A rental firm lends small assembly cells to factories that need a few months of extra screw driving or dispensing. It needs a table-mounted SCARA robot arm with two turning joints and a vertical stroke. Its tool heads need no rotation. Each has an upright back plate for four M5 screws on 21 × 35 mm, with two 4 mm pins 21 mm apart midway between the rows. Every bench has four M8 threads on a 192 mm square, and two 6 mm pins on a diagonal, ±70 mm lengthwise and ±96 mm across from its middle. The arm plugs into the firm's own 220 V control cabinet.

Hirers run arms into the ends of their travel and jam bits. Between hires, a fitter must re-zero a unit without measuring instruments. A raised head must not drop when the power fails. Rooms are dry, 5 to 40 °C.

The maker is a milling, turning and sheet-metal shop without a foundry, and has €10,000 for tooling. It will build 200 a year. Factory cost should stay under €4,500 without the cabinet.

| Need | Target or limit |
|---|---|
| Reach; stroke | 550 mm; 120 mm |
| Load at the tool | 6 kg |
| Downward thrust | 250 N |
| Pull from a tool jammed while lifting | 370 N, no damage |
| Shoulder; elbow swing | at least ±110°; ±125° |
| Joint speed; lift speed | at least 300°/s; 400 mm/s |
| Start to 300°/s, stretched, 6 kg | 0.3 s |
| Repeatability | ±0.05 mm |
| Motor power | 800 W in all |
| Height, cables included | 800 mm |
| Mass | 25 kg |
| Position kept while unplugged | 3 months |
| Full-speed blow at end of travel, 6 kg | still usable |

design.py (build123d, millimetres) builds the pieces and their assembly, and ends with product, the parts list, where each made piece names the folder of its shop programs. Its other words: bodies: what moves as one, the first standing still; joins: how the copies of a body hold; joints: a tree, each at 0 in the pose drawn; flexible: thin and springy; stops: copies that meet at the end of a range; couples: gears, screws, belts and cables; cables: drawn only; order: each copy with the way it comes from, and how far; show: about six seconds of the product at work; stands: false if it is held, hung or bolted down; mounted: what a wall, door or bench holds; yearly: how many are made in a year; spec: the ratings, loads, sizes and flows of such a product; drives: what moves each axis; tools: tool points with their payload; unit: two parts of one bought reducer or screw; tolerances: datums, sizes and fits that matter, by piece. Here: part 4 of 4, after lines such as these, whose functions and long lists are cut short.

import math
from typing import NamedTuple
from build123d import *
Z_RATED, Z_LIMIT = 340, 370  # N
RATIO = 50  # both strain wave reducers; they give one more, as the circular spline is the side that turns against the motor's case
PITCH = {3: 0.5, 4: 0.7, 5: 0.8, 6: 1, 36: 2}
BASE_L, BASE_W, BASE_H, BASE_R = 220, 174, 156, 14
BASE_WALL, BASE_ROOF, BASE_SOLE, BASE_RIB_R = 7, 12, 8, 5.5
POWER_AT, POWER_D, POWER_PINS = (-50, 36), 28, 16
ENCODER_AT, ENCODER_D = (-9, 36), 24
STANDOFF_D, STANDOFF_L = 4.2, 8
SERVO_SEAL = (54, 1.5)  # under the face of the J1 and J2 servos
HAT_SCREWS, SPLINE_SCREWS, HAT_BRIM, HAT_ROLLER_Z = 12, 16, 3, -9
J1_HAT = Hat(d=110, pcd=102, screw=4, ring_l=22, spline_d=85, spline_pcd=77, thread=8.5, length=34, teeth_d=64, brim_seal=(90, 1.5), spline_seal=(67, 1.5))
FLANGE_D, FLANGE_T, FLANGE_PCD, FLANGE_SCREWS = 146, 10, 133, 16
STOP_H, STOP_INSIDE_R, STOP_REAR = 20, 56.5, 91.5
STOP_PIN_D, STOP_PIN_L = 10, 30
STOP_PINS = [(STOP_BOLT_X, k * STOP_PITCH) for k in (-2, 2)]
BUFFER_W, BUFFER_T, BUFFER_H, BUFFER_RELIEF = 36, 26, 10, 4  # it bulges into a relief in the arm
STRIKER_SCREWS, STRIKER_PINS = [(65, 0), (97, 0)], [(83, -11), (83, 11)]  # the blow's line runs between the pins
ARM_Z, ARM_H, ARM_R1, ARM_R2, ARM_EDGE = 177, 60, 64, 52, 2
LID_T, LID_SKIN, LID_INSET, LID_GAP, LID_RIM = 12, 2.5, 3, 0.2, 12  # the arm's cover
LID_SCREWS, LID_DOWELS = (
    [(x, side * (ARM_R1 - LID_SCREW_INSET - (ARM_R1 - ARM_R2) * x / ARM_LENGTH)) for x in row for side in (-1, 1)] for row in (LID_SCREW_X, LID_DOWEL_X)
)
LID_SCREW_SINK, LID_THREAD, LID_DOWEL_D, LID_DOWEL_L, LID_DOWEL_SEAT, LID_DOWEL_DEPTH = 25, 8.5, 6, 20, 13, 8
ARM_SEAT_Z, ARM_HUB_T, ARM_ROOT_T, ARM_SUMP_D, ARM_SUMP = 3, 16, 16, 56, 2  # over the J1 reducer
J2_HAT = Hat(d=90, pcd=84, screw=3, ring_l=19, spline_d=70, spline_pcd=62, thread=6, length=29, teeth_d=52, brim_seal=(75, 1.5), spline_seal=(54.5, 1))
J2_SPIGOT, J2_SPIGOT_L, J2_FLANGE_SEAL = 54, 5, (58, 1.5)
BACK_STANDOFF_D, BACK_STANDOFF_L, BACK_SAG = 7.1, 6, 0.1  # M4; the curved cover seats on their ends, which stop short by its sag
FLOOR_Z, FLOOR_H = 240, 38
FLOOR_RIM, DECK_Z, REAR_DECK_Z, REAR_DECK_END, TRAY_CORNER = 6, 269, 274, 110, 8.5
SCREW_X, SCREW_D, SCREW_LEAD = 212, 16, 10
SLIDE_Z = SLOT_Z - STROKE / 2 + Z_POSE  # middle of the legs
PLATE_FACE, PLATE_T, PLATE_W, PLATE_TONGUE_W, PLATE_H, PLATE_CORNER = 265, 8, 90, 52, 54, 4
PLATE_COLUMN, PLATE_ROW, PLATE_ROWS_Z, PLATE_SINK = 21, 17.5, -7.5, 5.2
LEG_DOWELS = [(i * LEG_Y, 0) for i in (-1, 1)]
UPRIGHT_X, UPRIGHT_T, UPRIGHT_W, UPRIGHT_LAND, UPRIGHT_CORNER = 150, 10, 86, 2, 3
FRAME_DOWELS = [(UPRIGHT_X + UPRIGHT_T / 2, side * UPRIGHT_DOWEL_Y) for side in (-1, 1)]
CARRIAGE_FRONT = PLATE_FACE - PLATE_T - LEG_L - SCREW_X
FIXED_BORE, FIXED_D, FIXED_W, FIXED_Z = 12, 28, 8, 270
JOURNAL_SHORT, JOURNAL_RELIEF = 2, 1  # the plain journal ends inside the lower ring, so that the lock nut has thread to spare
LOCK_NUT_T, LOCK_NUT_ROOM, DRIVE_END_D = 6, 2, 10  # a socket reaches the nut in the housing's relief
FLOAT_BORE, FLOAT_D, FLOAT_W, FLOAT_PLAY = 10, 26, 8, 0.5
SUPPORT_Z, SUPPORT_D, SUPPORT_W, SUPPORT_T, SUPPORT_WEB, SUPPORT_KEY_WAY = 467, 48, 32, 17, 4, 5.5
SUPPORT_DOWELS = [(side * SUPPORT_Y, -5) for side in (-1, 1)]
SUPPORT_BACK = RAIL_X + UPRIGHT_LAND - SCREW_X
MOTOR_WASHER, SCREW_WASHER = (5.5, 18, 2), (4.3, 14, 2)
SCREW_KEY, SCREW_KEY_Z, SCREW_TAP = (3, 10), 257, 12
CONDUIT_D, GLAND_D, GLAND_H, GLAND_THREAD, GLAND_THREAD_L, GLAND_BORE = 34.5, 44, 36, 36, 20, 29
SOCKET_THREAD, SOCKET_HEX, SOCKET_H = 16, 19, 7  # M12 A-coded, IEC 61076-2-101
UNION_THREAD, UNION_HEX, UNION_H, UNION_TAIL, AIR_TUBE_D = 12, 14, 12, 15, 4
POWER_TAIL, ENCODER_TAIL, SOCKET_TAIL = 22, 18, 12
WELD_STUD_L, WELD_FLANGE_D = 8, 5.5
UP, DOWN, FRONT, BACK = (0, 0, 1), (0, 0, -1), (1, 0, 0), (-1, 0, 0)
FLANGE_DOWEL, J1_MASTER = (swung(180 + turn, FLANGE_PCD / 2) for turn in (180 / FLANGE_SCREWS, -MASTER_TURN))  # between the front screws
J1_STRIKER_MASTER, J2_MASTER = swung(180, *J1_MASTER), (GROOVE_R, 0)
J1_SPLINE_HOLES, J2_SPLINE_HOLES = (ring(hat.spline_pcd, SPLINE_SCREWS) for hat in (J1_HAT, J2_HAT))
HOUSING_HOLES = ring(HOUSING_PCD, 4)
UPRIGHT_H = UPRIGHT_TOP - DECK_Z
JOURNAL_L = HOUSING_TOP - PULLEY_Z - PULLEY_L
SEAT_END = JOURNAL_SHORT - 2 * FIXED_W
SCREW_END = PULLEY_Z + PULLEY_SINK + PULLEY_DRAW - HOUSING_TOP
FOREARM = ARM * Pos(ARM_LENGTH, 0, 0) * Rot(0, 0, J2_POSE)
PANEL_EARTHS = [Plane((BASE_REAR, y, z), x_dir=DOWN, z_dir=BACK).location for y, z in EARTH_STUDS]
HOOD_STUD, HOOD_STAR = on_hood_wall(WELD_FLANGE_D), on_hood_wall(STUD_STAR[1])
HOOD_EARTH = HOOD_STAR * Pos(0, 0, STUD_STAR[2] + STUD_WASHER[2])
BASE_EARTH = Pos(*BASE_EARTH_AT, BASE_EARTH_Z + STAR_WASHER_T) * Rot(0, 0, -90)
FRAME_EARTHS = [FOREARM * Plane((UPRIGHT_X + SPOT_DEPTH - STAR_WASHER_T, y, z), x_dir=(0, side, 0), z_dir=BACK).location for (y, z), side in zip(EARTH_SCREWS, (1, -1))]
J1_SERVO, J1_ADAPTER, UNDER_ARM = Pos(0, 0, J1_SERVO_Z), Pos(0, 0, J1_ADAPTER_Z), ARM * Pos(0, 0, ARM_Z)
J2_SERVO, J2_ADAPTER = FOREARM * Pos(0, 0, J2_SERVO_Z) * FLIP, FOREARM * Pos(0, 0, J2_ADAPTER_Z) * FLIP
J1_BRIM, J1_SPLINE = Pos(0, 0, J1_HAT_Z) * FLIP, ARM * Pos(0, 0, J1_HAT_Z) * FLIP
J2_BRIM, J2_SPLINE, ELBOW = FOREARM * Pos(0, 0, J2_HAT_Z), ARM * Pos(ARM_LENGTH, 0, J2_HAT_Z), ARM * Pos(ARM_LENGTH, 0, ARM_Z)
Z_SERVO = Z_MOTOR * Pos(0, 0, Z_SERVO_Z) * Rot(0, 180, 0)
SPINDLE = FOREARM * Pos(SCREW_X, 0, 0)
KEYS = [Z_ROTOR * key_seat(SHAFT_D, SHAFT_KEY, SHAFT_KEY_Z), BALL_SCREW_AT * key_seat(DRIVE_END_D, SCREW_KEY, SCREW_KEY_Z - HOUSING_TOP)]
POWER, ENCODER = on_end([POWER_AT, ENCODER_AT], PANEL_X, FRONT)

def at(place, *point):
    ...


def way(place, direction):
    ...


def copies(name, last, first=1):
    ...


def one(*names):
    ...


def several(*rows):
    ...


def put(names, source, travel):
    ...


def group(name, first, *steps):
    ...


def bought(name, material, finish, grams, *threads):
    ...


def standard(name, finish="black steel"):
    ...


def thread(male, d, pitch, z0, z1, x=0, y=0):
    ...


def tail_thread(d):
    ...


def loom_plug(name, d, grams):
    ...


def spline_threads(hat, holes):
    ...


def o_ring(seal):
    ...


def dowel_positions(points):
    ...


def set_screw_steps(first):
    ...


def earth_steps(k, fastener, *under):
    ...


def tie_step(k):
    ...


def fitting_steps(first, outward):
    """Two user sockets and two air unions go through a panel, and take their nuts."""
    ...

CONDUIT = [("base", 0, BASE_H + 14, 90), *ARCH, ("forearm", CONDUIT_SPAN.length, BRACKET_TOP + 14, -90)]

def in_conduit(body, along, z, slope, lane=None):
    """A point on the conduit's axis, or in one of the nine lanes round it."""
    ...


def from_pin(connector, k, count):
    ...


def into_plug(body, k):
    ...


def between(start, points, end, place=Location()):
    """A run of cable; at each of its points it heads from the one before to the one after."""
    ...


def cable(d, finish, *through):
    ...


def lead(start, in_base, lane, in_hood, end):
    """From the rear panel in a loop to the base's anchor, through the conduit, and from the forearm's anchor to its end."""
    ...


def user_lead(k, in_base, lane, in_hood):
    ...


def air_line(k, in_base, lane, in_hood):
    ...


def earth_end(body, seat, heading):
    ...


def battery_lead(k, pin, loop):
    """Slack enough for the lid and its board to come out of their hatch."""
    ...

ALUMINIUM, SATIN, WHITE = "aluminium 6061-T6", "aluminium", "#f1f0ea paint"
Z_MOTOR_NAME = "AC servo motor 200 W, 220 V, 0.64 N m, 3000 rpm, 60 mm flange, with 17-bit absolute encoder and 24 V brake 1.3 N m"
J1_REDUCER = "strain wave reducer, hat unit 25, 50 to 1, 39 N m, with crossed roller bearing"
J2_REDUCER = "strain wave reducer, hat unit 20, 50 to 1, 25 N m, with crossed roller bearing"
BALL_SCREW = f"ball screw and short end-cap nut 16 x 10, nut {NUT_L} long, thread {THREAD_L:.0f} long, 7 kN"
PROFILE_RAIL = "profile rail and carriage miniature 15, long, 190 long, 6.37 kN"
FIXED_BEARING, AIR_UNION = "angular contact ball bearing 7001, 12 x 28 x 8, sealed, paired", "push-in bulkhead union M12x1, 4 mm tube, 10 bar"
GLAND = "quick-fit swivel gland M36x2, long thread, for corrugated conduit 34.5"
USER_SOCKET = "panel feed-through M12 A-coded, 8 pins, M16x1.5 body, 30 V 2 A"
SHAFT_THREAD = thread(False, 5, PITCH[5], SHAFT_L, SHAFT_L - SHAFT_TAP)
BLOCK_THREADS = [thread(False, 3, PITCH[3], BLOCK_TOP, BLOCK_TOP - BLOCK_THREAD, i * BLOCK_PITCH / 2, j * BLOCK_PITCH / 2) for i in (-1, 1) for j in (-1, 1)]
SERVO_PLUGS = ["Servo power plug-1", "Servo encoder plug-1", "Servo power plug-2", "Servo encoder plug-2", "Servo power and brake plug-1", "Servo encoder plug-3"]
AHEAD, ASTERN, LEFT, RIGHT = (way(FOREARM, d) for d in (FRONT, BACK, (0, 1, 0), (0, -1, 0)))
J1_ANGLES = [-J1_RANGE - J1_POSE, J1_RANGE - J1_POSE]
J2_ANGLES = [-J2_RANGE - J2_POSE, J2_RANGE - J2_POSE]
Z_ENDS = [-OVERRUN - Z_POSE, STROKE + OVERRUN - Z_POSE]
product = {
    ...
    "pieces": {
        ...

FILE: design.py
        "Z servo stator": bought(Z_MOTOR_NAME, "steel", "black paint", 640),
        "Z servo rotor": bought(Z_MOTOR_NAME, "steel", "bright steel", 230, SHAFT_THREAD),
        "Z servo brake": bought(Z_MOTOR_NAME, "steel", "black paint", 370),
        "Z servo encoder": bought(Z_MOTOR_NAME, "PA6-GF30", "black plastic", 60),
        "Servo power plug": bought("angled servo power plug, 4 poles, keyed and latched, 250 V 10 A", "PA6", "black plastic", 8),
        "Servo power and brake plug": bought("angled servo power and brake plug, 6 poles, keyed and latched, 250 V 10 A", "PA6", "black plastic", 9),
        "Servo encoder plug": bought("angled servo encoder plug, 7 poles, keyed and latched, 30 V 1 A", "PA6", "black plastic", 7),
        "J1 circular spline": bought(J1_REDUCER, "alloy steel", "grey steel", 205),
        "J1 flexspline": bought(J1_REDUCER, "alloy steel", "bright steel", 135),
        "J1 wave generator": bought(J1_REDUCER, "bearing steel", "bright steel", 150),
        "J1 crossed roller outer ring": bought(J1_REDUCER, "bearing steel", "black steel", 540),
        "J1 crossed roller inner ring": bought(J1_REDUCER, "bearing steel", "bright steel", 290, *spline_threads(J1_HAT, J1_SPLINE_HOLES)),
        "J2 circular spline": bought(J2_REDUCER, "alloy steel", "grey steel", 118),
        "J2 flexspline": bought(J2_REDUCER, "alloy steel", "bright steel", 88),
        "J2 wave generator": bought(J2_REDUCER, "bearing steel", "bright steel", 80),
        "J2 crossed roller outer ring": bought(J2_REDUCER, "bearing steel", "black steel", 305),
        "J2 crossed roller inner ring": bought(J2_REDUCER, "bearing steel", "bright steel", 165, *spline_threads(J2_HAT, J2_SPLINE_HOLES)),
        "J1 spline O-ring": o_ring(J1_HAT.spline_seal), "J1 brim O-ring": o_ring(J1_HAT.brim_seal), "Servo O-ring": o_ring(SERVO_SEAL),
        "J2 spline O-ring": o_ring(J2_HAT.spline_seal), "J2 brim O-ring": o_ring(J2_HAT.brim_seal), "J2 flange O-ring": o_ring(J2_FLANGE_SEAL),
        "Ball screw": bought(
            BALL_SCREW, "bearing steel", "dark steel", 310,
            thread(True, FIXED_BORE, 1, -JOURNAL_L, SEAT_END - JOURNAL_RELIEF), thread(False, 4, PITCH[4], SCREW_END, SCREW_END + SCREW_TAP),
        ),
        "Ball nut": bought(BALL_SCREW, "bearing steel", "grey steel", 190),
        "Rail": bought(PROFILE_RAIL, "bearing steel", "ground steel", 201),
        "Rail block": bought(PROFILE_RAIL, "bearing steel", "ground steel", 92, *BLOCK_THREADS),
        "Fixed bearing inner ring": bought(FIXED_BEARING, "bearing steel", "bright steel", 6),
        "Fixed bearing outer ring": bought(FIXED_BEARING, "bearing steel", "bright steel", 15),
        "Top bearing inner ring": bought("deep groove ball bearing 6000-2Z, 10 x 26 x 8", "bearing steel", "bright steel", 5),
        "Top bearing outer ring": bought("deep groove ball bearing 6000-2Z, 10 x 26 x 8", "bearing steel", "bright steel", 14),
        "Lock nut": bought("bearing lock nut M12x1, self-locking", "steel", "black steel", 6, thread(False, FIXED_BORE, 1, 0, LOCK_NUT_T)),
        "Circlip": {**bought("shaft circlip DIN 471 10 x 1", "spring steel", "black steel", 0.4), "flexible": True},
        "Motor pulley": bought("timing pulley T5, 20 teeth, 10 mm belt, two flanges, long hub, bore 14 with keyway and counterbore", "aluminium 6061", SATIN, 40),
        "Screw pulley": bought("timing pulley T5, 20 teeth, 10 mm belt, two flanges, bore 10 with keyway and counterbore", "aluminium 6061", SATIN, 29),
        "Motor key": bought("parallel key DIN6885 A 5 x 5 x 16, steel C45", "steel C45", "bright steel", 2.9),
        "Ball screw key": bought("parallel key DIN6885 A 3 x 3 x 10, steel C45", "steel C45", "bright steel", 0.7),
        "Motor end washer": bought("hardened washer {} x {} x {}, blackened".format(*MOTOR_WASHER), "hardened steel, 48 HRC", "black steel", 3.6),
        "Ball screw end washer": bought("hardened washer {} x {} x {}, blackened".format(*SCREW_WASHER), "hardened steel, 48 HRC", "black steel", 2.2),
        "Timing belt": {**bought("timing belt T5, 10 wide, endless, 330 long, 66 teeth", "rubber", "black rubber", 8), "flexible": True},
        # fittings
        "Conduit gland": bought(GLAND, "PA6", "black plastic", 29, thread(True, GLAND_THREAD, PITCH[36], 0, -GLAND_THREAD_L)),
        "Gland nut": bought("gland lock nut M36x2", "PA6", "black plastic", 5, thread(False, GLAND_THREAD, PITCH[36], 0, 6)),
        "Cable tie": {**bought("cable tie 4.8 x 200, nylon, 220 N", "pa66", "white plastic", 1), "flexible": True},
        "User socket": bought(USER_SOCKET, "brass", "nickel", 18, thread(True, SOCKET_THREAD, 1.5, 0, -9), thread(False, 12, 1, SOCKET_H, 0), tail_thread(SOCKET_TAIL)),
        "User loom plug": loom_plug("cable plug M12 A-coded, 8 pins, 30 V 2 A", SOCKET_TAIL, 9),
        "Socket nut": bought("hex lock nut M16x1.5, 19 across flats, 2.8 high", "brass", "nickel", 3, thread(False, SOCKET_THREAD, 1.5, 0, 2.8)),
        "Socket cap": bought("protective cap M12x1, knurled", "brass", "nickel", 12, thread(True, 12, 1, 0, -5)),
        "Air union": bought(AIR_UNION, "brass", "nickel", 16, thread(True, UNION_THREAD, 1, 0, -UNION_TAIL)),
        "Union collar": bought(AIR_UNION, "acetal", "black plastic", 0.4),
        "Union nut": bought("hex lock nut M12x1, 15 across flats, 2.8 high", "brass", "nickel", 2, thread(False, UNION_THREAD, 1, 0, 2.8)),
        "Power connector": bought(f"circular panel feed-through connector M28, keyed, {POWER_PINS} pins, 250 V 13 A", "zinc", "nickel", 55, thread(True, POWER_D, 1, 0, -10), tail_thread(POWER_TAIL)),
        "Power loom plug": loom_plug(f"circular cable plug M22, keyed, {POWER_PINS} pins, 250 V 13 A", POWER_TAIL, 22),
        "Power connector nut": bought("hex lock nut M28x1", "brass", "nickel", 7, thread(False, POWER_D, 1, 0, 3.5)),
        "Encoder connector": bought("circular panel feed-through connector M24, keyed, 17 pins, 60 V 3 A", "zinc", "nickel", 42, thread(True, ENCODER_D, 1, 0, -10), tail_thread(ENCODER_TAIL)),
        "Encoder loom plug": loom_plug("circular cable plug M18, keyed, 17 pins, 60 V 3 A", ENCODER_TAIL, 16),
        "Encoder connector nut": bought("hex lock nut M24x1", "brass", "nickel", 6, thread(False, ENCODER_D, 1, 0, 3.5)),
        "Earth terminal": bought("crimp ring terminal M4, 1.5-2.5 mm2", "copper, tinned", "tin", 0.7),
        **{name: bought("serrated lock washer DIN 6798 A 4.3, zinc plated", "spring steel", "zinc steel", 0.2) for name in ("Earth toothed washer", "Hood back toothed washer")},
        "Hood earth toothed washer": bought("serrated lock washer DIN 6798 A 6.4, zinc plated", "spring steel", "zinc steel", 0.4),
        "Hood earth stud": bought(f"weld stud M4 x {WELD_STUD_L}, ISO 13918 PT, AlMg3", "aluminium 5754", SATIN, 0.3, thread(True, 4, PITCH[4], 2, WELD_STUD_L)),
        "Cell holder": bought("board holder for one AA cell, with solder pins", "PP", "black plastic", 4),
        "Encoder cell": bought("lithium thionyl chloride primary cell LS14500, AA, 3.6 V, 2.6 Ah", "steel", "#5b3f9e plastic", 18),
        # fasteners; those of the drives and the stops, and all set screws, take medium thread lock
        "Earth stud": standard("STUD M4x12", "zinc steel"), "Earth nut": standard("ISO4032 M4", "zinc steel"), "Earth screw": standard("ISO4762 M4x8", "zinc steel"),
        "Standoff": standard(f"STANDOFF M3x{STANDOFF_L}", "zinc steel"), "Hood back standoff": standard(f"STANDOFF M4x{BACK_STANDOFF_L}", "zinc steel"),
        **{name: standard("CLINCH M3", "zinc steel") for name in ("Clinch nut", "Battery lid nut")},
        "J1 stop pin": bought(f"hardened dowel pin {STOP_PIN_D} m6 x {STOP_PIN_L}, steel, ISO 8734", "hardened steel, 60 HRC", "ground steel", 18.5),
        "Frame dowel": standard("ISO2338 4x16", "ground steel"), "Flange dowel": standard("ISO2338 4x16", "ground steel"),
        "Leg dowel": standard("ISO2338 4x20", "ground steel"), "Top support dowel": standard("ISO2338 4x20", "ground steel"),
        "Arm cover dowel": standard(f"ISO2338 {LID_DOWEL_D}x{LID_DOWEL_L}", "ground steel"),
        **{name: standard("ISO7045 M3x6", "nickel") for name in ("Cover screw", "Hood screw", "Board screw", "Battery lid screw")},
        "Hood back screw": standard("ISO7045 M4x8", "nickel"),
        **{name: standard("ISO7380 M3x8") for name in ("Belt cover screw", "Elbow cover screw", "Post screw")},
        "Bracket lock washer": standard("DIN137 M4"), "Earth lock washer": standard("DIN137 M4", "zinc steel"),
        "Z servo washer": standard("ISO7089 M5", "zinc steel"), "Motor plate washer": standard("ISO7089 M5", "zinc steel"), "Hood earth washer": standard("ISO7089 M4", "zinc steel"),
        "Set screw": standard("ISO4026 M4x6"), "Tension screw": standard("ISO4026 M4x16"),
        **{name: standard(f"ISO4762 {size}") for size, names in {
            "M3x12": ["Wave generator screw", "Bearing cap screw", "Rail screw", "Block screw"],
            "M3x25": ["J2 reducer screw"], "M3x35": ["J2 spline screw"],
            "M4x8": ["Bracket screw"], "M4x12": ["Ball screw end screw"], "M4x16": ["Housing screw", "J2 flange screw"],
            "M4x30": ["J1 reducer screw"], "M4x35": ["Arm screw"], "M4x40": ["Gusset screw"],
            "M5x12": ["Motor end screw"], "M5x14": ["Z servo screw"], "M5x16": ["Flange screw", "Servo screw", "Motor plate screw", "Striker screw"],
            "M5x20": ["Ball nut screw", "Top support screw"], "M5x25": ["Shaft end screw", "Tool plate screw"], "M5x30": ["Frame screw", "Arm cover screw"],
            "M6x20": ["J1 stop screw"], "M6x25": ["J1 striker screw"],
        }.items() for name in names},
    },
    "bodies": {
        "base": ["Base-1"],
        "J1 rotor": one("J1 servo rotor", "Adapter", "Shaft end screw", "J1 wave generator") + several(("Set screw", 2), ("Wave generator screw", 4)),
        "inner arm": one(
            "Inner arm", "Arm cover", "Elbow cover", "J1 circular spline", "J1 crossed roller inner ring", "J1 spline O-ring", "J1 striker",
            "J2 circular spline", "J2 crossed roller inner ring", "J2 spline O-ring",
        ) + several(
            ("Arm screw", SPLINE_SCREWS), ("J1 stop pin", 4, 3), ("J1 buffer", 2), ("J1 striker screw", 2), ("Arm cover screw", len(LID_SCREWS)),
            ("Arm cover dowel", 2), ("Elbow cover screw", 4), ("J2 buffer", 2), ("J2 spline screw", SPLINE_SCREWS),
        ),
        "J2 rotor": ["J2 servo rotor-1", "Adapter-2", "Shaft end screw-2", "J2 wave generator-1"] + several(("Set screw", 4, 3), ("Wave generator screw", 8, 5)),
        "forearm": one(
            "Forearm floor", "Belt cover", "Upright", "J2 crossed roller outer ring", "J2 flexspline", "J2 brim O-ring", "J2 striker", "J2 servo stator",
            "J2 servo encoder", "Z bumper", "Z top bumper", "Bearing housing", "Bearing cap", "Top support", "Top bearing outer ring", "Motor plate", "Z servo stator",
            "Z servo brake", "Z servo encoder", "Timing belt", "Gland bracket", "Hood shell right", "Hood shell left", "Hood top", "Hood back", "Hood earth stud",
            "Hood earth toothed washer", "Hood earth washer", "J2 motor flange", "J2 flange O-ring", "Servo power and brake plug",
        ) + ["Servo O-ring-2", "Conduit gland-2", "Gland nut-2", "Cable anchor-2", "Cable tie-2", "Earth terminal-4", "Earth lock washer-4", "Earth nut-4"] + several(
            ("Earth terminal", 7, 6), ("Earth lock washer", 7, 6), ("Earth toothed washer", 3, 2), ("Earth screw", 3, 2), ("Motor plate washer", 4), ("Z servo washer", 4),
            ("J2 flange screw", 4), ("Post screw", 2), ("Hood back standoff", 2), ("Hood back toothed washer", 2), ("Hood back screw", 2),
            ("User loom plug", 4, 3), ("Servo power plug", 2, 2),
            ("J2 reducer screw", HAT_SCREWS), ("Striker screw", 2), ("Servo screw", 8, 5), ("Belt cover screw", 6), ("Gusset", 2), ("Gusset screw", 4),
            ("Frame screw", 4), ("Frame dowel", 2), ("Rail", 2), ("Rail screw", 10), ("Housing screw", 4), ("Fixed bearing outer ring", 2), ("Bearing cap screw", 4),
            ("Top support screw", 4), ("Top support dowel", 2), ("Motor plate screw", 4), ("Tension screw", 2), ("Z servo screw", 4),
            ("Servo encoder plug", 3, 2), ("Bracket screw", 4), ("Bracket lock washer", 4), ("Clinch nut", 2), ("User socket", 4, 3), ("Socket nut", 4, 3),
            ("Socket cap", 2), ("Air union", 4, 3), ("Union collar", 8, 5), ("Union nut", 4, 3), ("Hood screw", 10),
        ),
        "Z rotor": one("Z servo rotor", "Motor pulley", "Motor key", "Motor end washer", "Motor end screw"),
        "Z screw": one(
            "Ball screw", "Screw pulley", "Ball screw key", "Ball screw end washer", "Ball screw end screw", "Lock nut", "Top bearing inner ring", "Circlip",
        ) + copies("Fixed bearing inner ring", 2),
        "slide": one("Carriage", "Ball nut", "Tool plate") + several(
            ("Rail block", 2), ("Block screw", 8), ("Ball nut screw", 4), ("Leg", 2), ("Leg dowel", 2), ("Tool plate screw", 4),
        ),
    },
    "joins": [
        *[[side, "Hood top-1", "weld"] for side in one("Hood shell right", "Hood shell left")],  # TIG along the outside corner, ground flush before coating
        ["Hood earth stud-1", "Hood shell right-1", "weld"],  # by capacitor discharge; its thread and its seat are masked for coating; it is aluminium, so its nut takes only 0.8 N m
        *[[copy, "Rear panel-1", "press"] for copy in copies("Earth stud", 3) + copies("Battery lid nut", 4)],
        *[[copy, "Battery lid-1", "press"] for copy in copies("Standoff", 4)],
        *[[f"Cable tie-{k}", f"Cable anchor-{k}", "tie"] for k in (1, 2)],
        *[[copy, "Gland bracket-1", "press"] for copy in copies("Clinch nut", 2) + copies("Hood back standoff", 2)],
        *[[copy, "Battery board-1", "solder"] for copy in copies("Cell holder", 3)],
        *[[f"Encoder cell-{k}", f"Cell holder-{k}", "snap"] for k in (1, 2, 3)],
        *[[copy, "J1 stop-1", "press"] for copy in copies("J1 stop pin", 2)],
        *[[copy, "J1 striker-1", "press"] for copy in copies("J1 stop pin", 4, 3)],
        ["Flange dowel-1", "J1 flange-1", "press"],
        *[[copy, "Inner arm-1", "press"] for copy in copies("Arm cover dowel", 2)],
        *[[copy, "J1 striker-1", "glue"] for copy in copies("J1 buffer", 2)],  # bonded by their backs with a urethane adhesive
        *[[copy, "Upright-1", "press"] for copy in copies("Frame dowel", 2) + copies("Top support dowel", 2)],
        *[[f"Leg dowel-{k}", f"Leg-{k}", "press"] for k in (1, 2)],
        # the other urethane pieces are squeezed into their seats with a drop of adhesive
        *[[copy, "Inner arm-1", "press"] for copy in copies("J2 buffer", 2)],
        ["Z bumper-1", "Bearing cap-1", "press"], ["Z top bumper-1", "Top support-1", "press"],
        *[[plug, socket, "snap"] for plug, socket in zip(SERVO_PLUGS, one(*[f"{axis} servo {part}" for axis in ("J1", "J2", "Z") for part in ("stator", "encoder")]))],
    ],
    # the ranges of J1 and J2 are the controller's, with the buffers just beyond; that of Z runs from bumper to bumper
    "joints": [
        {"name": "J1", "type": "hinge", "on": "base", "moves": "inner arm", "at": at(J1_BRIM, 0, 0, HAT_ROLLER_Z), "axis": UP, "range": J1_ANGLES},
        {"name": "J2", "type": "hinge", "on": "inner arm", "moves": "forearm", "at": at(J2_BRIM, 0, 0, HAT_ROLLER_Z), "axis": UP, "range": J2_ANGLES},
        {"name": "Z", "type": "slide", "on": "forearm", "moves": "slide", "at": at(SPINDLE, 0, 0, SLIDE_Z), "axis": UP, "range": Z_ENDS},
        {"name": "J1 rotor", "type": "hinge", "on": "base", "moves": "J1 rotor", "at": at(J1_SERVO, 0, 0, 0), "axis": UP},
        {"name": "J2 rotor", "type": "hinge", "on": "forearm", "moves": "J2 rotor", "at": at(J2_SERVO, 0, 0, 0), "axis": UP},
        {"name": "Z screw", "type": "hinge", "on": "forearm", "moves": "Z screw", "at": at(SPINDLE, 0, 0, FIXED_Z + FIXED_W), "axis": UP},
        {"name": "Z rotor", "type": "hinge", "on": "forearm", "moves": "Z rotor", "at": at(Z_SERVO, 0, 0, 0), "axis": UP},
    ],
    "couples": [
        {"follows": "J1 rotor", "drive": "J1", "ratio": RATIO + 1, "between": ["J1 wave generator-1", "J1 circular spline-1"], "unit": True},
        {"follows": "J2 rotor", "drive": "J2", "ratio": -RATIO - 1, "between": ["J2 wave generator-1", "J2 circular spline-1"], "unit": True},
        {"follows": "Z screw", "drive": "Z", "ratio": -360 / SCREW_LEAD, "between": ["Ball screw-1", "Ball nut-1"], "unit": True},
        {"follows": "Z rotor", "drive": "Z screw", "between": ["Motor pulley-1", "Screw pulley-1"], "belt": "Timing belt-1"},
    ],
    "stops": [
        {"joint": "Z", "at": Z_ENDS[0], "between": ["Ball nut-1", "Z bumper-1"]},
        {"joint": "Z", "at": Z_ENDS[1], "between": ["Ball nut-1", "Z top bumper-1"]},
    ],
    "drives": [
        {"joint": "J1", "by": ["J1 servo stator-1", "J1 servo rotor-1"], "rated": 39, "peak": 98, "speed": 360},
        {"joint": "J2", "by": ["J2 servo stator-1", "J2 servo rotor-1"], "rated": 24, "peak": 56, "speed": 350},
        {"joint": "Z", "by": ["Z servo stator-1", "Z servo rotor-1"], "rated": Z_RATED, "peak": Z_LIMIT, "speed": 500, "brake": True},
    ],
    "tools": [{"on": "Tool plate-1", "at": at(FOREARM, PLATE_FACE, 0, SLIDE_Z + PLATE_ROWS_Z), "payload_kg": 6}],
    # Supply, all from the controller's cabinet, which holds the fuses, and whose two-channel stop circuit cuts the three drives and the brake;
    # a drive that is cut shorts its motor's windings, so that no link coasts:
    # - 220 V three-phase from one servo drive each, by the power connector (13 A a pin, leads 0.75 mm2):
    #   J1 2.8 A (8.4 peak) on the J1 power lead; J2 1.6 A (4.8 peak) and Z 1.6 A (1.75 at its thrust limit) on their power leads in the conduit
    # - 24 V 0.3 A from the Z drive's brake output, on two cores of the Z power lead; without it the brake holds
    # - 5 V 0.2 A and RS-485 from each drive, by the encoder connector, on the three encoder leads
    # - 3.6 V under 1 mA from the battery board, on one twin lead for each encoder, which joins its encoder lead in the loom's plug
    # - 24 V 2 A at most for the user's tool, from the panel's sockets to those on the hood; two air lines of 6 bar
    # - earth from the power connector to a stud of its own on the panel; from two more to the base and to the forearm's upright; from there to the hood;
    #   each motor's frame by a core of its power lead; a toothed washer bites into a seat that is cut after anodising on base and upright,
    #   and into one that is masked for coating on the hood and on its back cover
    # Each core has a pin of its own in the power connector: 1-4 J1, 5-8 J2 and 9-12 Z (U, V, W, earth), 13-14 the brake, 15 the panel's earth; 16 is spare.
    # The leads are one loom, made and tested before it goes in; its conduit and both glands are threaded on before the plugs are wired, and stay on it.
    # Every lead ends in a plug, a ring terminal or a push-in union. The plugs pass the plain 36.5 holes and the glands' nuts (33.8 clear) one by one,
    # the power plug first; the encoder plug beside the power leads takes most room, 29. The loops in the base let the rear panel stand 120 off to reach them.
    "cables": [
        cable(CONDUIT_D, "black plastic", *[in_conduit(*row) for row in CONDUIT]),
        # J1, J2 and Z with its brake: power, then encoder
        cable(6.5, "orange rubber", *between(from_pin(POWER, 2, 4), [(26, -71, 17), (6, -71, 74), (26, -38, 99)], into_plug("base", 0))),
        cable(5.5, "green rubber", *between(from_pin(ENCODER, 0, 6), [(73, 9, 37), (64, 60, 34), (56, 70, 78), (38, 33, 89)], into_plug("base", 1))),
        cable(6.5, "orange rubber", *lead(from_pin(POWER, 1, 4), [(54, -49, 30), (48, -6, 40), (94, 11, 60)], 4, [(4, 6, 424)], into_plug("forearm", 2))),
        cable(5.5, "green rubber", *lead(from_pin(ENCODER, 4, 6), [(49, 16, 34), (81, 59, 58), (115, 9, 80)], 0, [(14, -10, 417)], into_plug("forearm", 3))),
        cable(7, "orange rubber", *lead(from_pin(POWER, 3, 4), [(62, -37, 31), (54, 1, 24), (84, 23, 34), (118, 3, 60)], 1, [(32, -6, 404)], into_plug("forearm", 4))),
        cable(5.5, "green rubber", *lead(
            from_pin(ENCODER, 2, 6), [(49, -10, 19), (39, 8, 63), (94, -1, 80)], 3, [(20, 10, 387), (29, -43, 390), (39, -27, 443)], into_plug("forearm", 5)
        )),
        user_lead(0, [(75, -40, 60), (81, -11, 49), (124, 5, 55)], 8, [(12, -16, 421), (54, -20, 414), (96, -19, 420)]),
        user_lead(1, [(56, -30, 56), (59, 15, 54), (99, 12, 81)], 5, [(8, 23, 418), (56, 27, 411), (96, 24, 419)]),
        air_line(0, [(86, -44, 86), (71, -14, 68), (93, 13, 69)], 7, [(4, -19, 425), (30, -25, 435)]),
        air_line(1, [(84, -28, 96), (63, -4, 84), (88, 19, 76)], 6, [(3, 14, 423), (29, 23, 436)]),
        # earth: from the supply, to the base, to the forearm, and to the hood, which is long enough to lift it clear and too short to lie on the bracket once it is down
        *[cable(2.5, "yellow plastic", *run) for run in (
            between(from_pin(POWER, 0, 4), [(89, -57, 58), (105, -65, 80), (131, -67, 97)], earth_end("base", PANEL_EARTHS[0], BACK)),
            between(earth_end("base", PANEL_EARTHS[1], FRONT), [(139, -42, 84), (134, -45, 55), (104, -76, 48), (103, -65, 14)], earth_end("base", BASE_EARTH, BACK)),
            lead(
                earth_end("base", PANEL_EARTHS[2], FRONT), [(112, -55, 86), (87, -44, 74), (93, -15, 77)], 2, [(66, 22, 431), (83, 27, 429), (121, 34, 431)],
                earth_end("forearm", FRAME_EARTHS[0], BACK),
            ),
            between(
                earth_end("forearm", FRAME_EARTHS[1], FRONT),
                [(134, -27, 420), (96, -38, 400), (92, -42, 326), (68, -42, 300), (40, -42, 324), (14, -42, 312), (-9, -41, 293)],
                earth_end("forearm", HOOD_EARTH, BACK), FOREARM,
            ),
        )],
        battery_lead(0, 1, [(99, 24, 104), (71, 14, 77), (76, -4, 50)]),
        battery_lead(1, 3, [(105, 46, 89), (87, 42, 55), (82, 22, 26)]),
        battery_lead(2, 5, [(103, 54, 100), (81, 37, 73), (79, 13, 48)]),
    ],
    # the earth terminals are crimped to their leads and go on with them, and the tension screws are run in once the belt is on
    "order": [
        # each wave generator goes in after its reducer, at the flexspline's toothed end: its long axis doesn't pass the other end, which the brim holds round
        # J1 drive: one cartridge, which is changed with the inner arm lifted off
        group("J1 servo", one("J1 servo stator", "J1 servo rotor", "J1 servo encoder"), put("Adapter-1", UP, 30), put("Shaft end screw-1", UP, 30), *set_screw_steps(1)),
        group(
            "J1 drive", ["J1 flange-1"], put("Servo O-ring-1", DOWN, 10), put("@J1 servo", DOWN, 55), put(copies("Servo screw", 4), DOWN, 110),
            put("Flange dowel-1", DOWN, 40), put("J1 brim O-ring-1", UP, 40),
            put(one("J1 circular spline", "J1 flexspline", "J1 crossed roller outer ring", "J1 crossed roller inner ring"), UP, 40),
            put(copies("J1 reducer screw", HAT_SCREWS), UP, 50), put("J1 wave generator-1", UP, 20), put(copies("Wave generator screw", 4), UP, 25),
        ),
        group("J1 stop", ["J1 stop-1"], put(copies("J1 stop pin", 2), DOWN, 25)),
        {"put": ["Base-1"]},
        *[{"put": [copy], "path": [[0, 0, 12], [50, 0, 0]]} for copy in ("Earth toothed washer-1", "Earth terminal-5", "Earth lock washer-5")], put("Earth screw-1", UP, 165),
        put("@J1 drive", UP, 150), put(copies("Flange screw", FLANGE_SCREWS), UP, 55),
        put("@J1 stop", UP, 50), put(copies("J1 stop screw", 3), UP, 50),
        # inner arm; O-rings are stuck into their grooves with grease
        group("J1 striker", ["J1 striker-1"], put(copies("J1 stop pin", 4, 3), UP, 15), put(copies("J1 buffer", 2), DOWN, 15)),

        group(
            "inner arm", ["Inner arm-1"], put(copies("Arm cover dowel", 2), UP, 30), put("@J1 striker", DOWN, 25), put(copies("J1 striker screw", 2), UP, 75),
            put(copies("J2 buffer", 2), UP, 25), put("J1 spline O-ring-1", DOWN, 20),
        ),
        put("@inner arm", UP, 45), put(copies("Arm screw", SPLINE_SCREWS), UP, 80),
        put("Arm cover-1", UP, 20), put(copies("Arm cover screw", len(LID_SCREWS)), DOWN, 60), put("J2 spline O-ring-1", UP, 15),
        # slide
        group(
            "fixed bearing", ["Bearing housing-1"], *[put([f"Fixed bearing inner ring-{k}", f"Fixed bearing outer ring-{k}"], UP, 25) for k in (1, 2)],
            put("Bearing cap-1", UP, 10), put(copies("Bearing cap screw", 4), UP, 15), put("Z bumper-1", UP, 10),
        ),
        group("upright", ["Upright-1"], put(copies("Frame dowel", 2), DOWN, 15)),
        group("top support", ["Top support-1"], put("Z top bumper-1", DOWN, 35)),
        # forearm
        group(
            "J2 servo", one("J2 servo stator", "J2 servo rotor", "J2 servo encoder"), put("Adapter-2", DOWN, 30), put("Shaft end screw-2", DOWN, 30), *set_screw_steps(3),
        ),
        group(
            "J2 drive", ["J2 motor flange-1"], put("Servo O-ring-2", UP, 15), put("@J2 servo", UP, 55), put(copies("Servo screw", 8, 5), UP, 105),
        ),
        group(
            "Z servo", one("Z servo stator", "Z servo rotor", "Z servo brake", "Z servo encoder"), put("Motor key-1", way(KEYS[0], UP), 40),
            put("Motor plate-1", DOWN, 65), put(copies("Z servo washer", 4), UP, 130), put(copies("Z servo screw", 4), UP, 135),
        ),
        # the belt is laid round both pulleys, and the three go onto their shafts together from below
        group(
            "belt drive", ["Timing belt-1"],
            *[{"put": [pulley], "path": [[30 * v for v in inward], [0, 0, 25]]} for pulley, inward in (("Motor pulley-1", AHEAD), ("Screw pulley-1", ASTERN))],
        ),
        group("bracket", ["Gland bracket-1"], put(copies("Clinch nut", 2), DOWN, 55), put(copies("Hood back standoff", 2), AHEAD, 215), *fitting_steps(3, UP)),
        group(
            "forearm", ["Forearm floor-1"], put("J2 brim O-ring-1", DOWN, 30),
            put(one("J2 flexspline", "J2 crossed roller outer ring", "J2 crossed roller inner ring", "J2 circular spline"), DOWN, 30),
            put(copies("J2 reducer screw", HAT_SCREWS), DOWN, 40), put("J2 striker-1", DOWN, 25), put(copies("Striker screw", 2), DOWN, 45),
            # the upright is screwed down first; each gusset is then seated on the deck and against it, and the rails come last
            put("@upright", UP, 20), put(copies("Frame screw", 2), DOWN, 50),
            put(copies("Gusset", 2), UP, 225), put(copies("Gusset screw", 4), ASTERN, 45), put(copies("Frame screw", 4, 3), DOWN, 50),
            put(copies("Rail", 2), AHEAD, 100), put(copies("Rail screw", 10), AHEAD, 100), put(copies("Rail block", 2), UP, 145),
            put("Carriage-1", AHEAD, 80), put(copies("Block screw", 8), AHEAD, 80), put(copies("Tension screw", 2), AHEAD, 110),
            put("@fixed bearing", UP, 15), put(one("Ball screw", "Ball nut"), UP, 245), put(copies("Ball nut screw", 4), UP, 115), put("Lock nut-1", DOWN, 45),
            put("@top support", UP, 55), put(copies("Top support dowel", 2), ASTERN, 30), put(copies("Top support screw", 4), ASTERN, 30),
            put(one("Top bearing inner ring", "Top bearing outer ring"), UP, 20), put("Circlip-1", UP, 10),
            # the screw is set to the rails: the nut is tightened with the slide run up, and then the housing with the slide run down
            put(copies("Housing screw", 4), DOWN, 45), {"put": ["Ball screw key-1"], "path": [[4 * v for v in way(KEYS[1], UP)], [0, 0, -45]]},
            *earth_steps(6, "Earth screw-2", "Earth toothed washer-2"), *earth_steps(7, "Earth screw-3", "Earth toothed washer-3"),
            put("J2 flange O-ring-1", UP, 15), put("@J2 drive", UP, 55), put(copies("J2 flange screw", 4), UP, 105),
            put("J2 wave generator-1", DOWN, 30), put(copies("Wave generator screw", 8, 5), DOWN, 35),
            {"put": ["@Z servo"], "path": [[0, 0, 45], [5 * v for v in ASTERN], [0, 0, 200]]}, put("@belt drive", DOWN, 60),
            put(one("Motor end washer", "Ball screw end washer"), DOWN, 35), put(one("Motor end screw", "Ball screw end screw"), DOWN, 45),
            put(copies("Motor plate washer", 4), UP, 145), put(copies("Motor plate screw", 4), UP, 145),
            put("Belt cover-1", DOWN, 15), put(copies("Belt cover screw", 6), DOWN, 15),
            put("@bracket", UP, 230), put(copies("Post screw", 2), ASTERN, 20),
            *[put(copies(name, k + 1, k), side, 20) for k, side in ((1, RIGHT), (3, LEFT)) for name in ("Bracket lock washer", "Bracket screw")],
        ),
        put("@forearm", UP, 20), put(copies("J2 spline screw", SPLINE_SCREWS), DOWN, 75), put("Elbow cover-1", DOWN, 15), put(copies("Elbow cover screw", 4), DOWN, 15),
        # the loom: at each end its plugs go through the open hole and its gland follows them; the nut goes on over the plugs, with the anchor
        *[group(f"gland nut {k}", [f"Cable anchor-{k}"], put(f"Gland nut-{k}", mouth, 60)) for k, mouth in ((1, FRONT), (2, AHEAD))],
        put("Conduit gland-1", UP, 30), {"put": ["@gland nut 1"], "path": [[0, 0, -12], [80, 0, 0]]},
        put("Conduit gland-2", UP, 25), {"put": ["@gland nut 2"], "path": [[0, 0, -55], [80 * v for v in LEFT]]},
        # only then are the plugs latched and the leads tied
        *[
            {"put": [SERVO_PLUGS[k]], "path": [[7.5 * v for v in out], [60 * v for v in side]]}
            for k, out, side in ((4, ASTERN, RIGHT), (5, ASTERN, LEFT), (2, AHEAD, LEFT), (3, AHEAD, RIGHT))
        ],
        *[{"put": [f"User loom plug-{k}"], "path": [[0, 0, -38], [25 * v for v in ASTERN], [45 * v for v in side]]} for k, side in ((3, RIGHT), (4, LEFT))],
        tie_step(1), tie_step(2),
        # hood and tool plate
        group(
            "hood", ["Hood shell right-1"], put("Hood earth stud-1", way(HOOD_STUD, UP), 15), put("Hood top-1", UP, 230), put("Hood shell left-1", DOWN, 230),
            *earth_steps(4, "Earth nut-4", "Hood earth toothed washer-1", "Hood earth washer-1"),
        ),
        # with J2 straight, the conduit passes through the hood's open back as the hood comes down, and the earth terminal draws its lead down behind the bracket
        put("@hood", UP, 270), put(copies("Hood screw", 3), RIGHT, 15), put(copies("Hood screw", 6, 4), LEFT, 15),
        put(copies("Hood screw", 8, 7), AHEAD, 15), put(copies("Hood screw", 10, 9), UP, 45), put(copies("Socket cap", 2), UP, 15),
        put("Hood back-1", ASTERN, 30), put(copies("Hood back toothed washer", 2), ASTERN, 15), put(copies("Hood back screw", 2), ASTERN, 15),
        *[group(f"leg {k}", [f"Leg-{k}"], put(f"Leg dowel-{k}", AHEAD, 20)) for k in (1, 2)],
        put("@leg 1", AHEAD, 25), put("@leg 2", AHEAD, 25), put("Tool plate-1", AHEAD, 15), put(copies("Tool plate screw", 4), AHEAD, 35),
        # closing the base
        group("battery board", ["Battery board-1"], put(copies("Cell holder", 3), BACK, 10), put(copies("Encoder cell", 3), BACK, 20)),
        group("battery lid", ["Battery lid-1"], put(copies("Standoff", 4), FRONT, 20), put("@battery board", BACK, 20), put(copies("Board screw", 4), BACK, 25)),
        group(
            "rear panel", ["Rear panel-1"], put(copies("Earth stud", 3), FRONT, 20), put(copies("Battery lid nut", 4), BACK, 15),
            *[step for k in (1, 2, 3) for step in earth_steps(k, f"Earth nut-{k}")],
            put(one("Power connector", "Encoder connector"), FRONT, 25), put(one("Power connector nut", "Encoder connector nut"), BACK, 25), *fitting_steps(1, FRONT),
            put(one("Power loom plug", "Encoder loom plug") + copies("User loom plug", 2), BACK, 15),
        ),
        put(SERVO_PLUGS[:2], FRONT, 125), put("@rear panel", FRONT, 50), put(copies("Cover screw", 16, 9), FRONT, 30),
        put("@battery lid", FRONT, 45), put(copies("Battery lid screw", 4), FRONT, 25),
        put("Front cover-1", BACK, 15), put(copies("Cover screw", 8), BACK, 15),
    ],
    "show": [
        {"move": {"Z": 60}, "seconds": 0.4},
        {"move": {"J1": -25, "J2": -20}, "seconds": 0.7},
        {"move": {"Z": -50}, "seconds": 0.5},
        {"move": {"Z": 60}, "seconds": 0.5},
        {"move": {"J1": 105, "J2": -150}, "seconds": 1.4},
        {"move": {"Z": -20}, "seconds": 0.4},
        {"move": {"Z": -50}, "seconds": 0.7},
        {"move": {"Z": 60}, "seconds": 0.5},
        {"move": {"J1": 0, "J2": 0, "Z": 0}, "seconds": 1.2},
    ],
    "spec": {
        "grams": 19500,
        "volts": 220, "watts": 800,
        # the thrust of its work, and a tool that snags as the slide lifts
        "loads": [{"on": "Tool plate-1", "newtons": force, "way": sense, "at": at(FOREARM, PLATE_FACE, 0, SLIDE_Z)} for force, sense in ((250, UP), (Z_LIMIT, DOWN))],
    },
    "tolerances": {
        "Base": {"general": "ISO 2768-mK", "features": dowel_positions((x, y, BASE_H - BASE_ROOF / 2) for x, y in [*STOP_PINS, FLANGE_DOWEL, J1_MASTER])},
        "J1 stop": {"general": "ISO 2768-mK", "features": dowel_positions((x, y, STOP_H / 2) for x, y in STOP_PINS)},
        "J1 striker": {"general": "ISO 2768-mK", "features": dowel_positions((x, y, -BUFFER_H / 2) for x, y in [*STRIKER_PINS, J1_STRIKER_MASTER])},
        "Inner arm": {"general": "ISO 2768-mK", "features": dowel_positions(
            [(x, y, ARM_ROOT_T / 2) for x, y in STRIKER_PINS] + [(x, y, ARM_H - LID_T - LID_DOWEL_SEAT / 2) for x, y in LID_DOWELS]
        )},
        "Arm cover": {"general": "ISO 2768-mK", "features": dowel_positions((x, y, LID_DOWEL_DEPTH / 2) for x, y in LID_DOWELS)},
        # the chain from the floor's dowels to the top bearing holds 0.2, which the nut and the housing take up when they are set
        "Forearm floor": {"general": "ISO 2768-mK", "features": dowel_positions((x, y, DECK_Z - FLOOR_Z - 4) for x, y in FRAME_DOWELS) + [
            {"at": [SCREW_X + x, y, DECK_Z - FLOOR_Z - 4], "position": 0.1} for x, y in HOUSING_HOLES
        ]},
        "Upright": {"general": "ISO 2768-mK", "features": dowel_positions(
            [(x - UPRIGHT_X, y, 4) for x, y in FRAME_DOWELS] + [(UPRIGHT_T / 2, y, SUPPORT_Z + z - DECK_Z) for y, z in SUPPORT_DOWELS]
        ) + [{"at": [UPRIGHT_T + UPRIGHT_LAND, 0, UPRIGHT_H / 2], "place": 0.05}]},
        "Top support": {"general": "ISO 2768-mK", "features": dowel_positions((SUPPORT_BACK + 4, y, z) for y, z in SUPPORT_DOWELS) + [
            {"at": [0, 0, SUPPORT_T - FLOAT_W / 2], "size": "H7", "position": 0.1},
        ]},
        "Carriage": {"general": "ISO 2768-mK", "features": dowel_positions((CARRIAGE_FRONT - 3, y, z) for y, z in LEG_DOWELS)},
        "Tool plate": {"general": "ISO 2768-mK", "features": dowel_positions((x, y, 3) for x, y in LEG_DOWELS)},
    },
    "stands": False,
    "mounted": ["Base-1"],
}
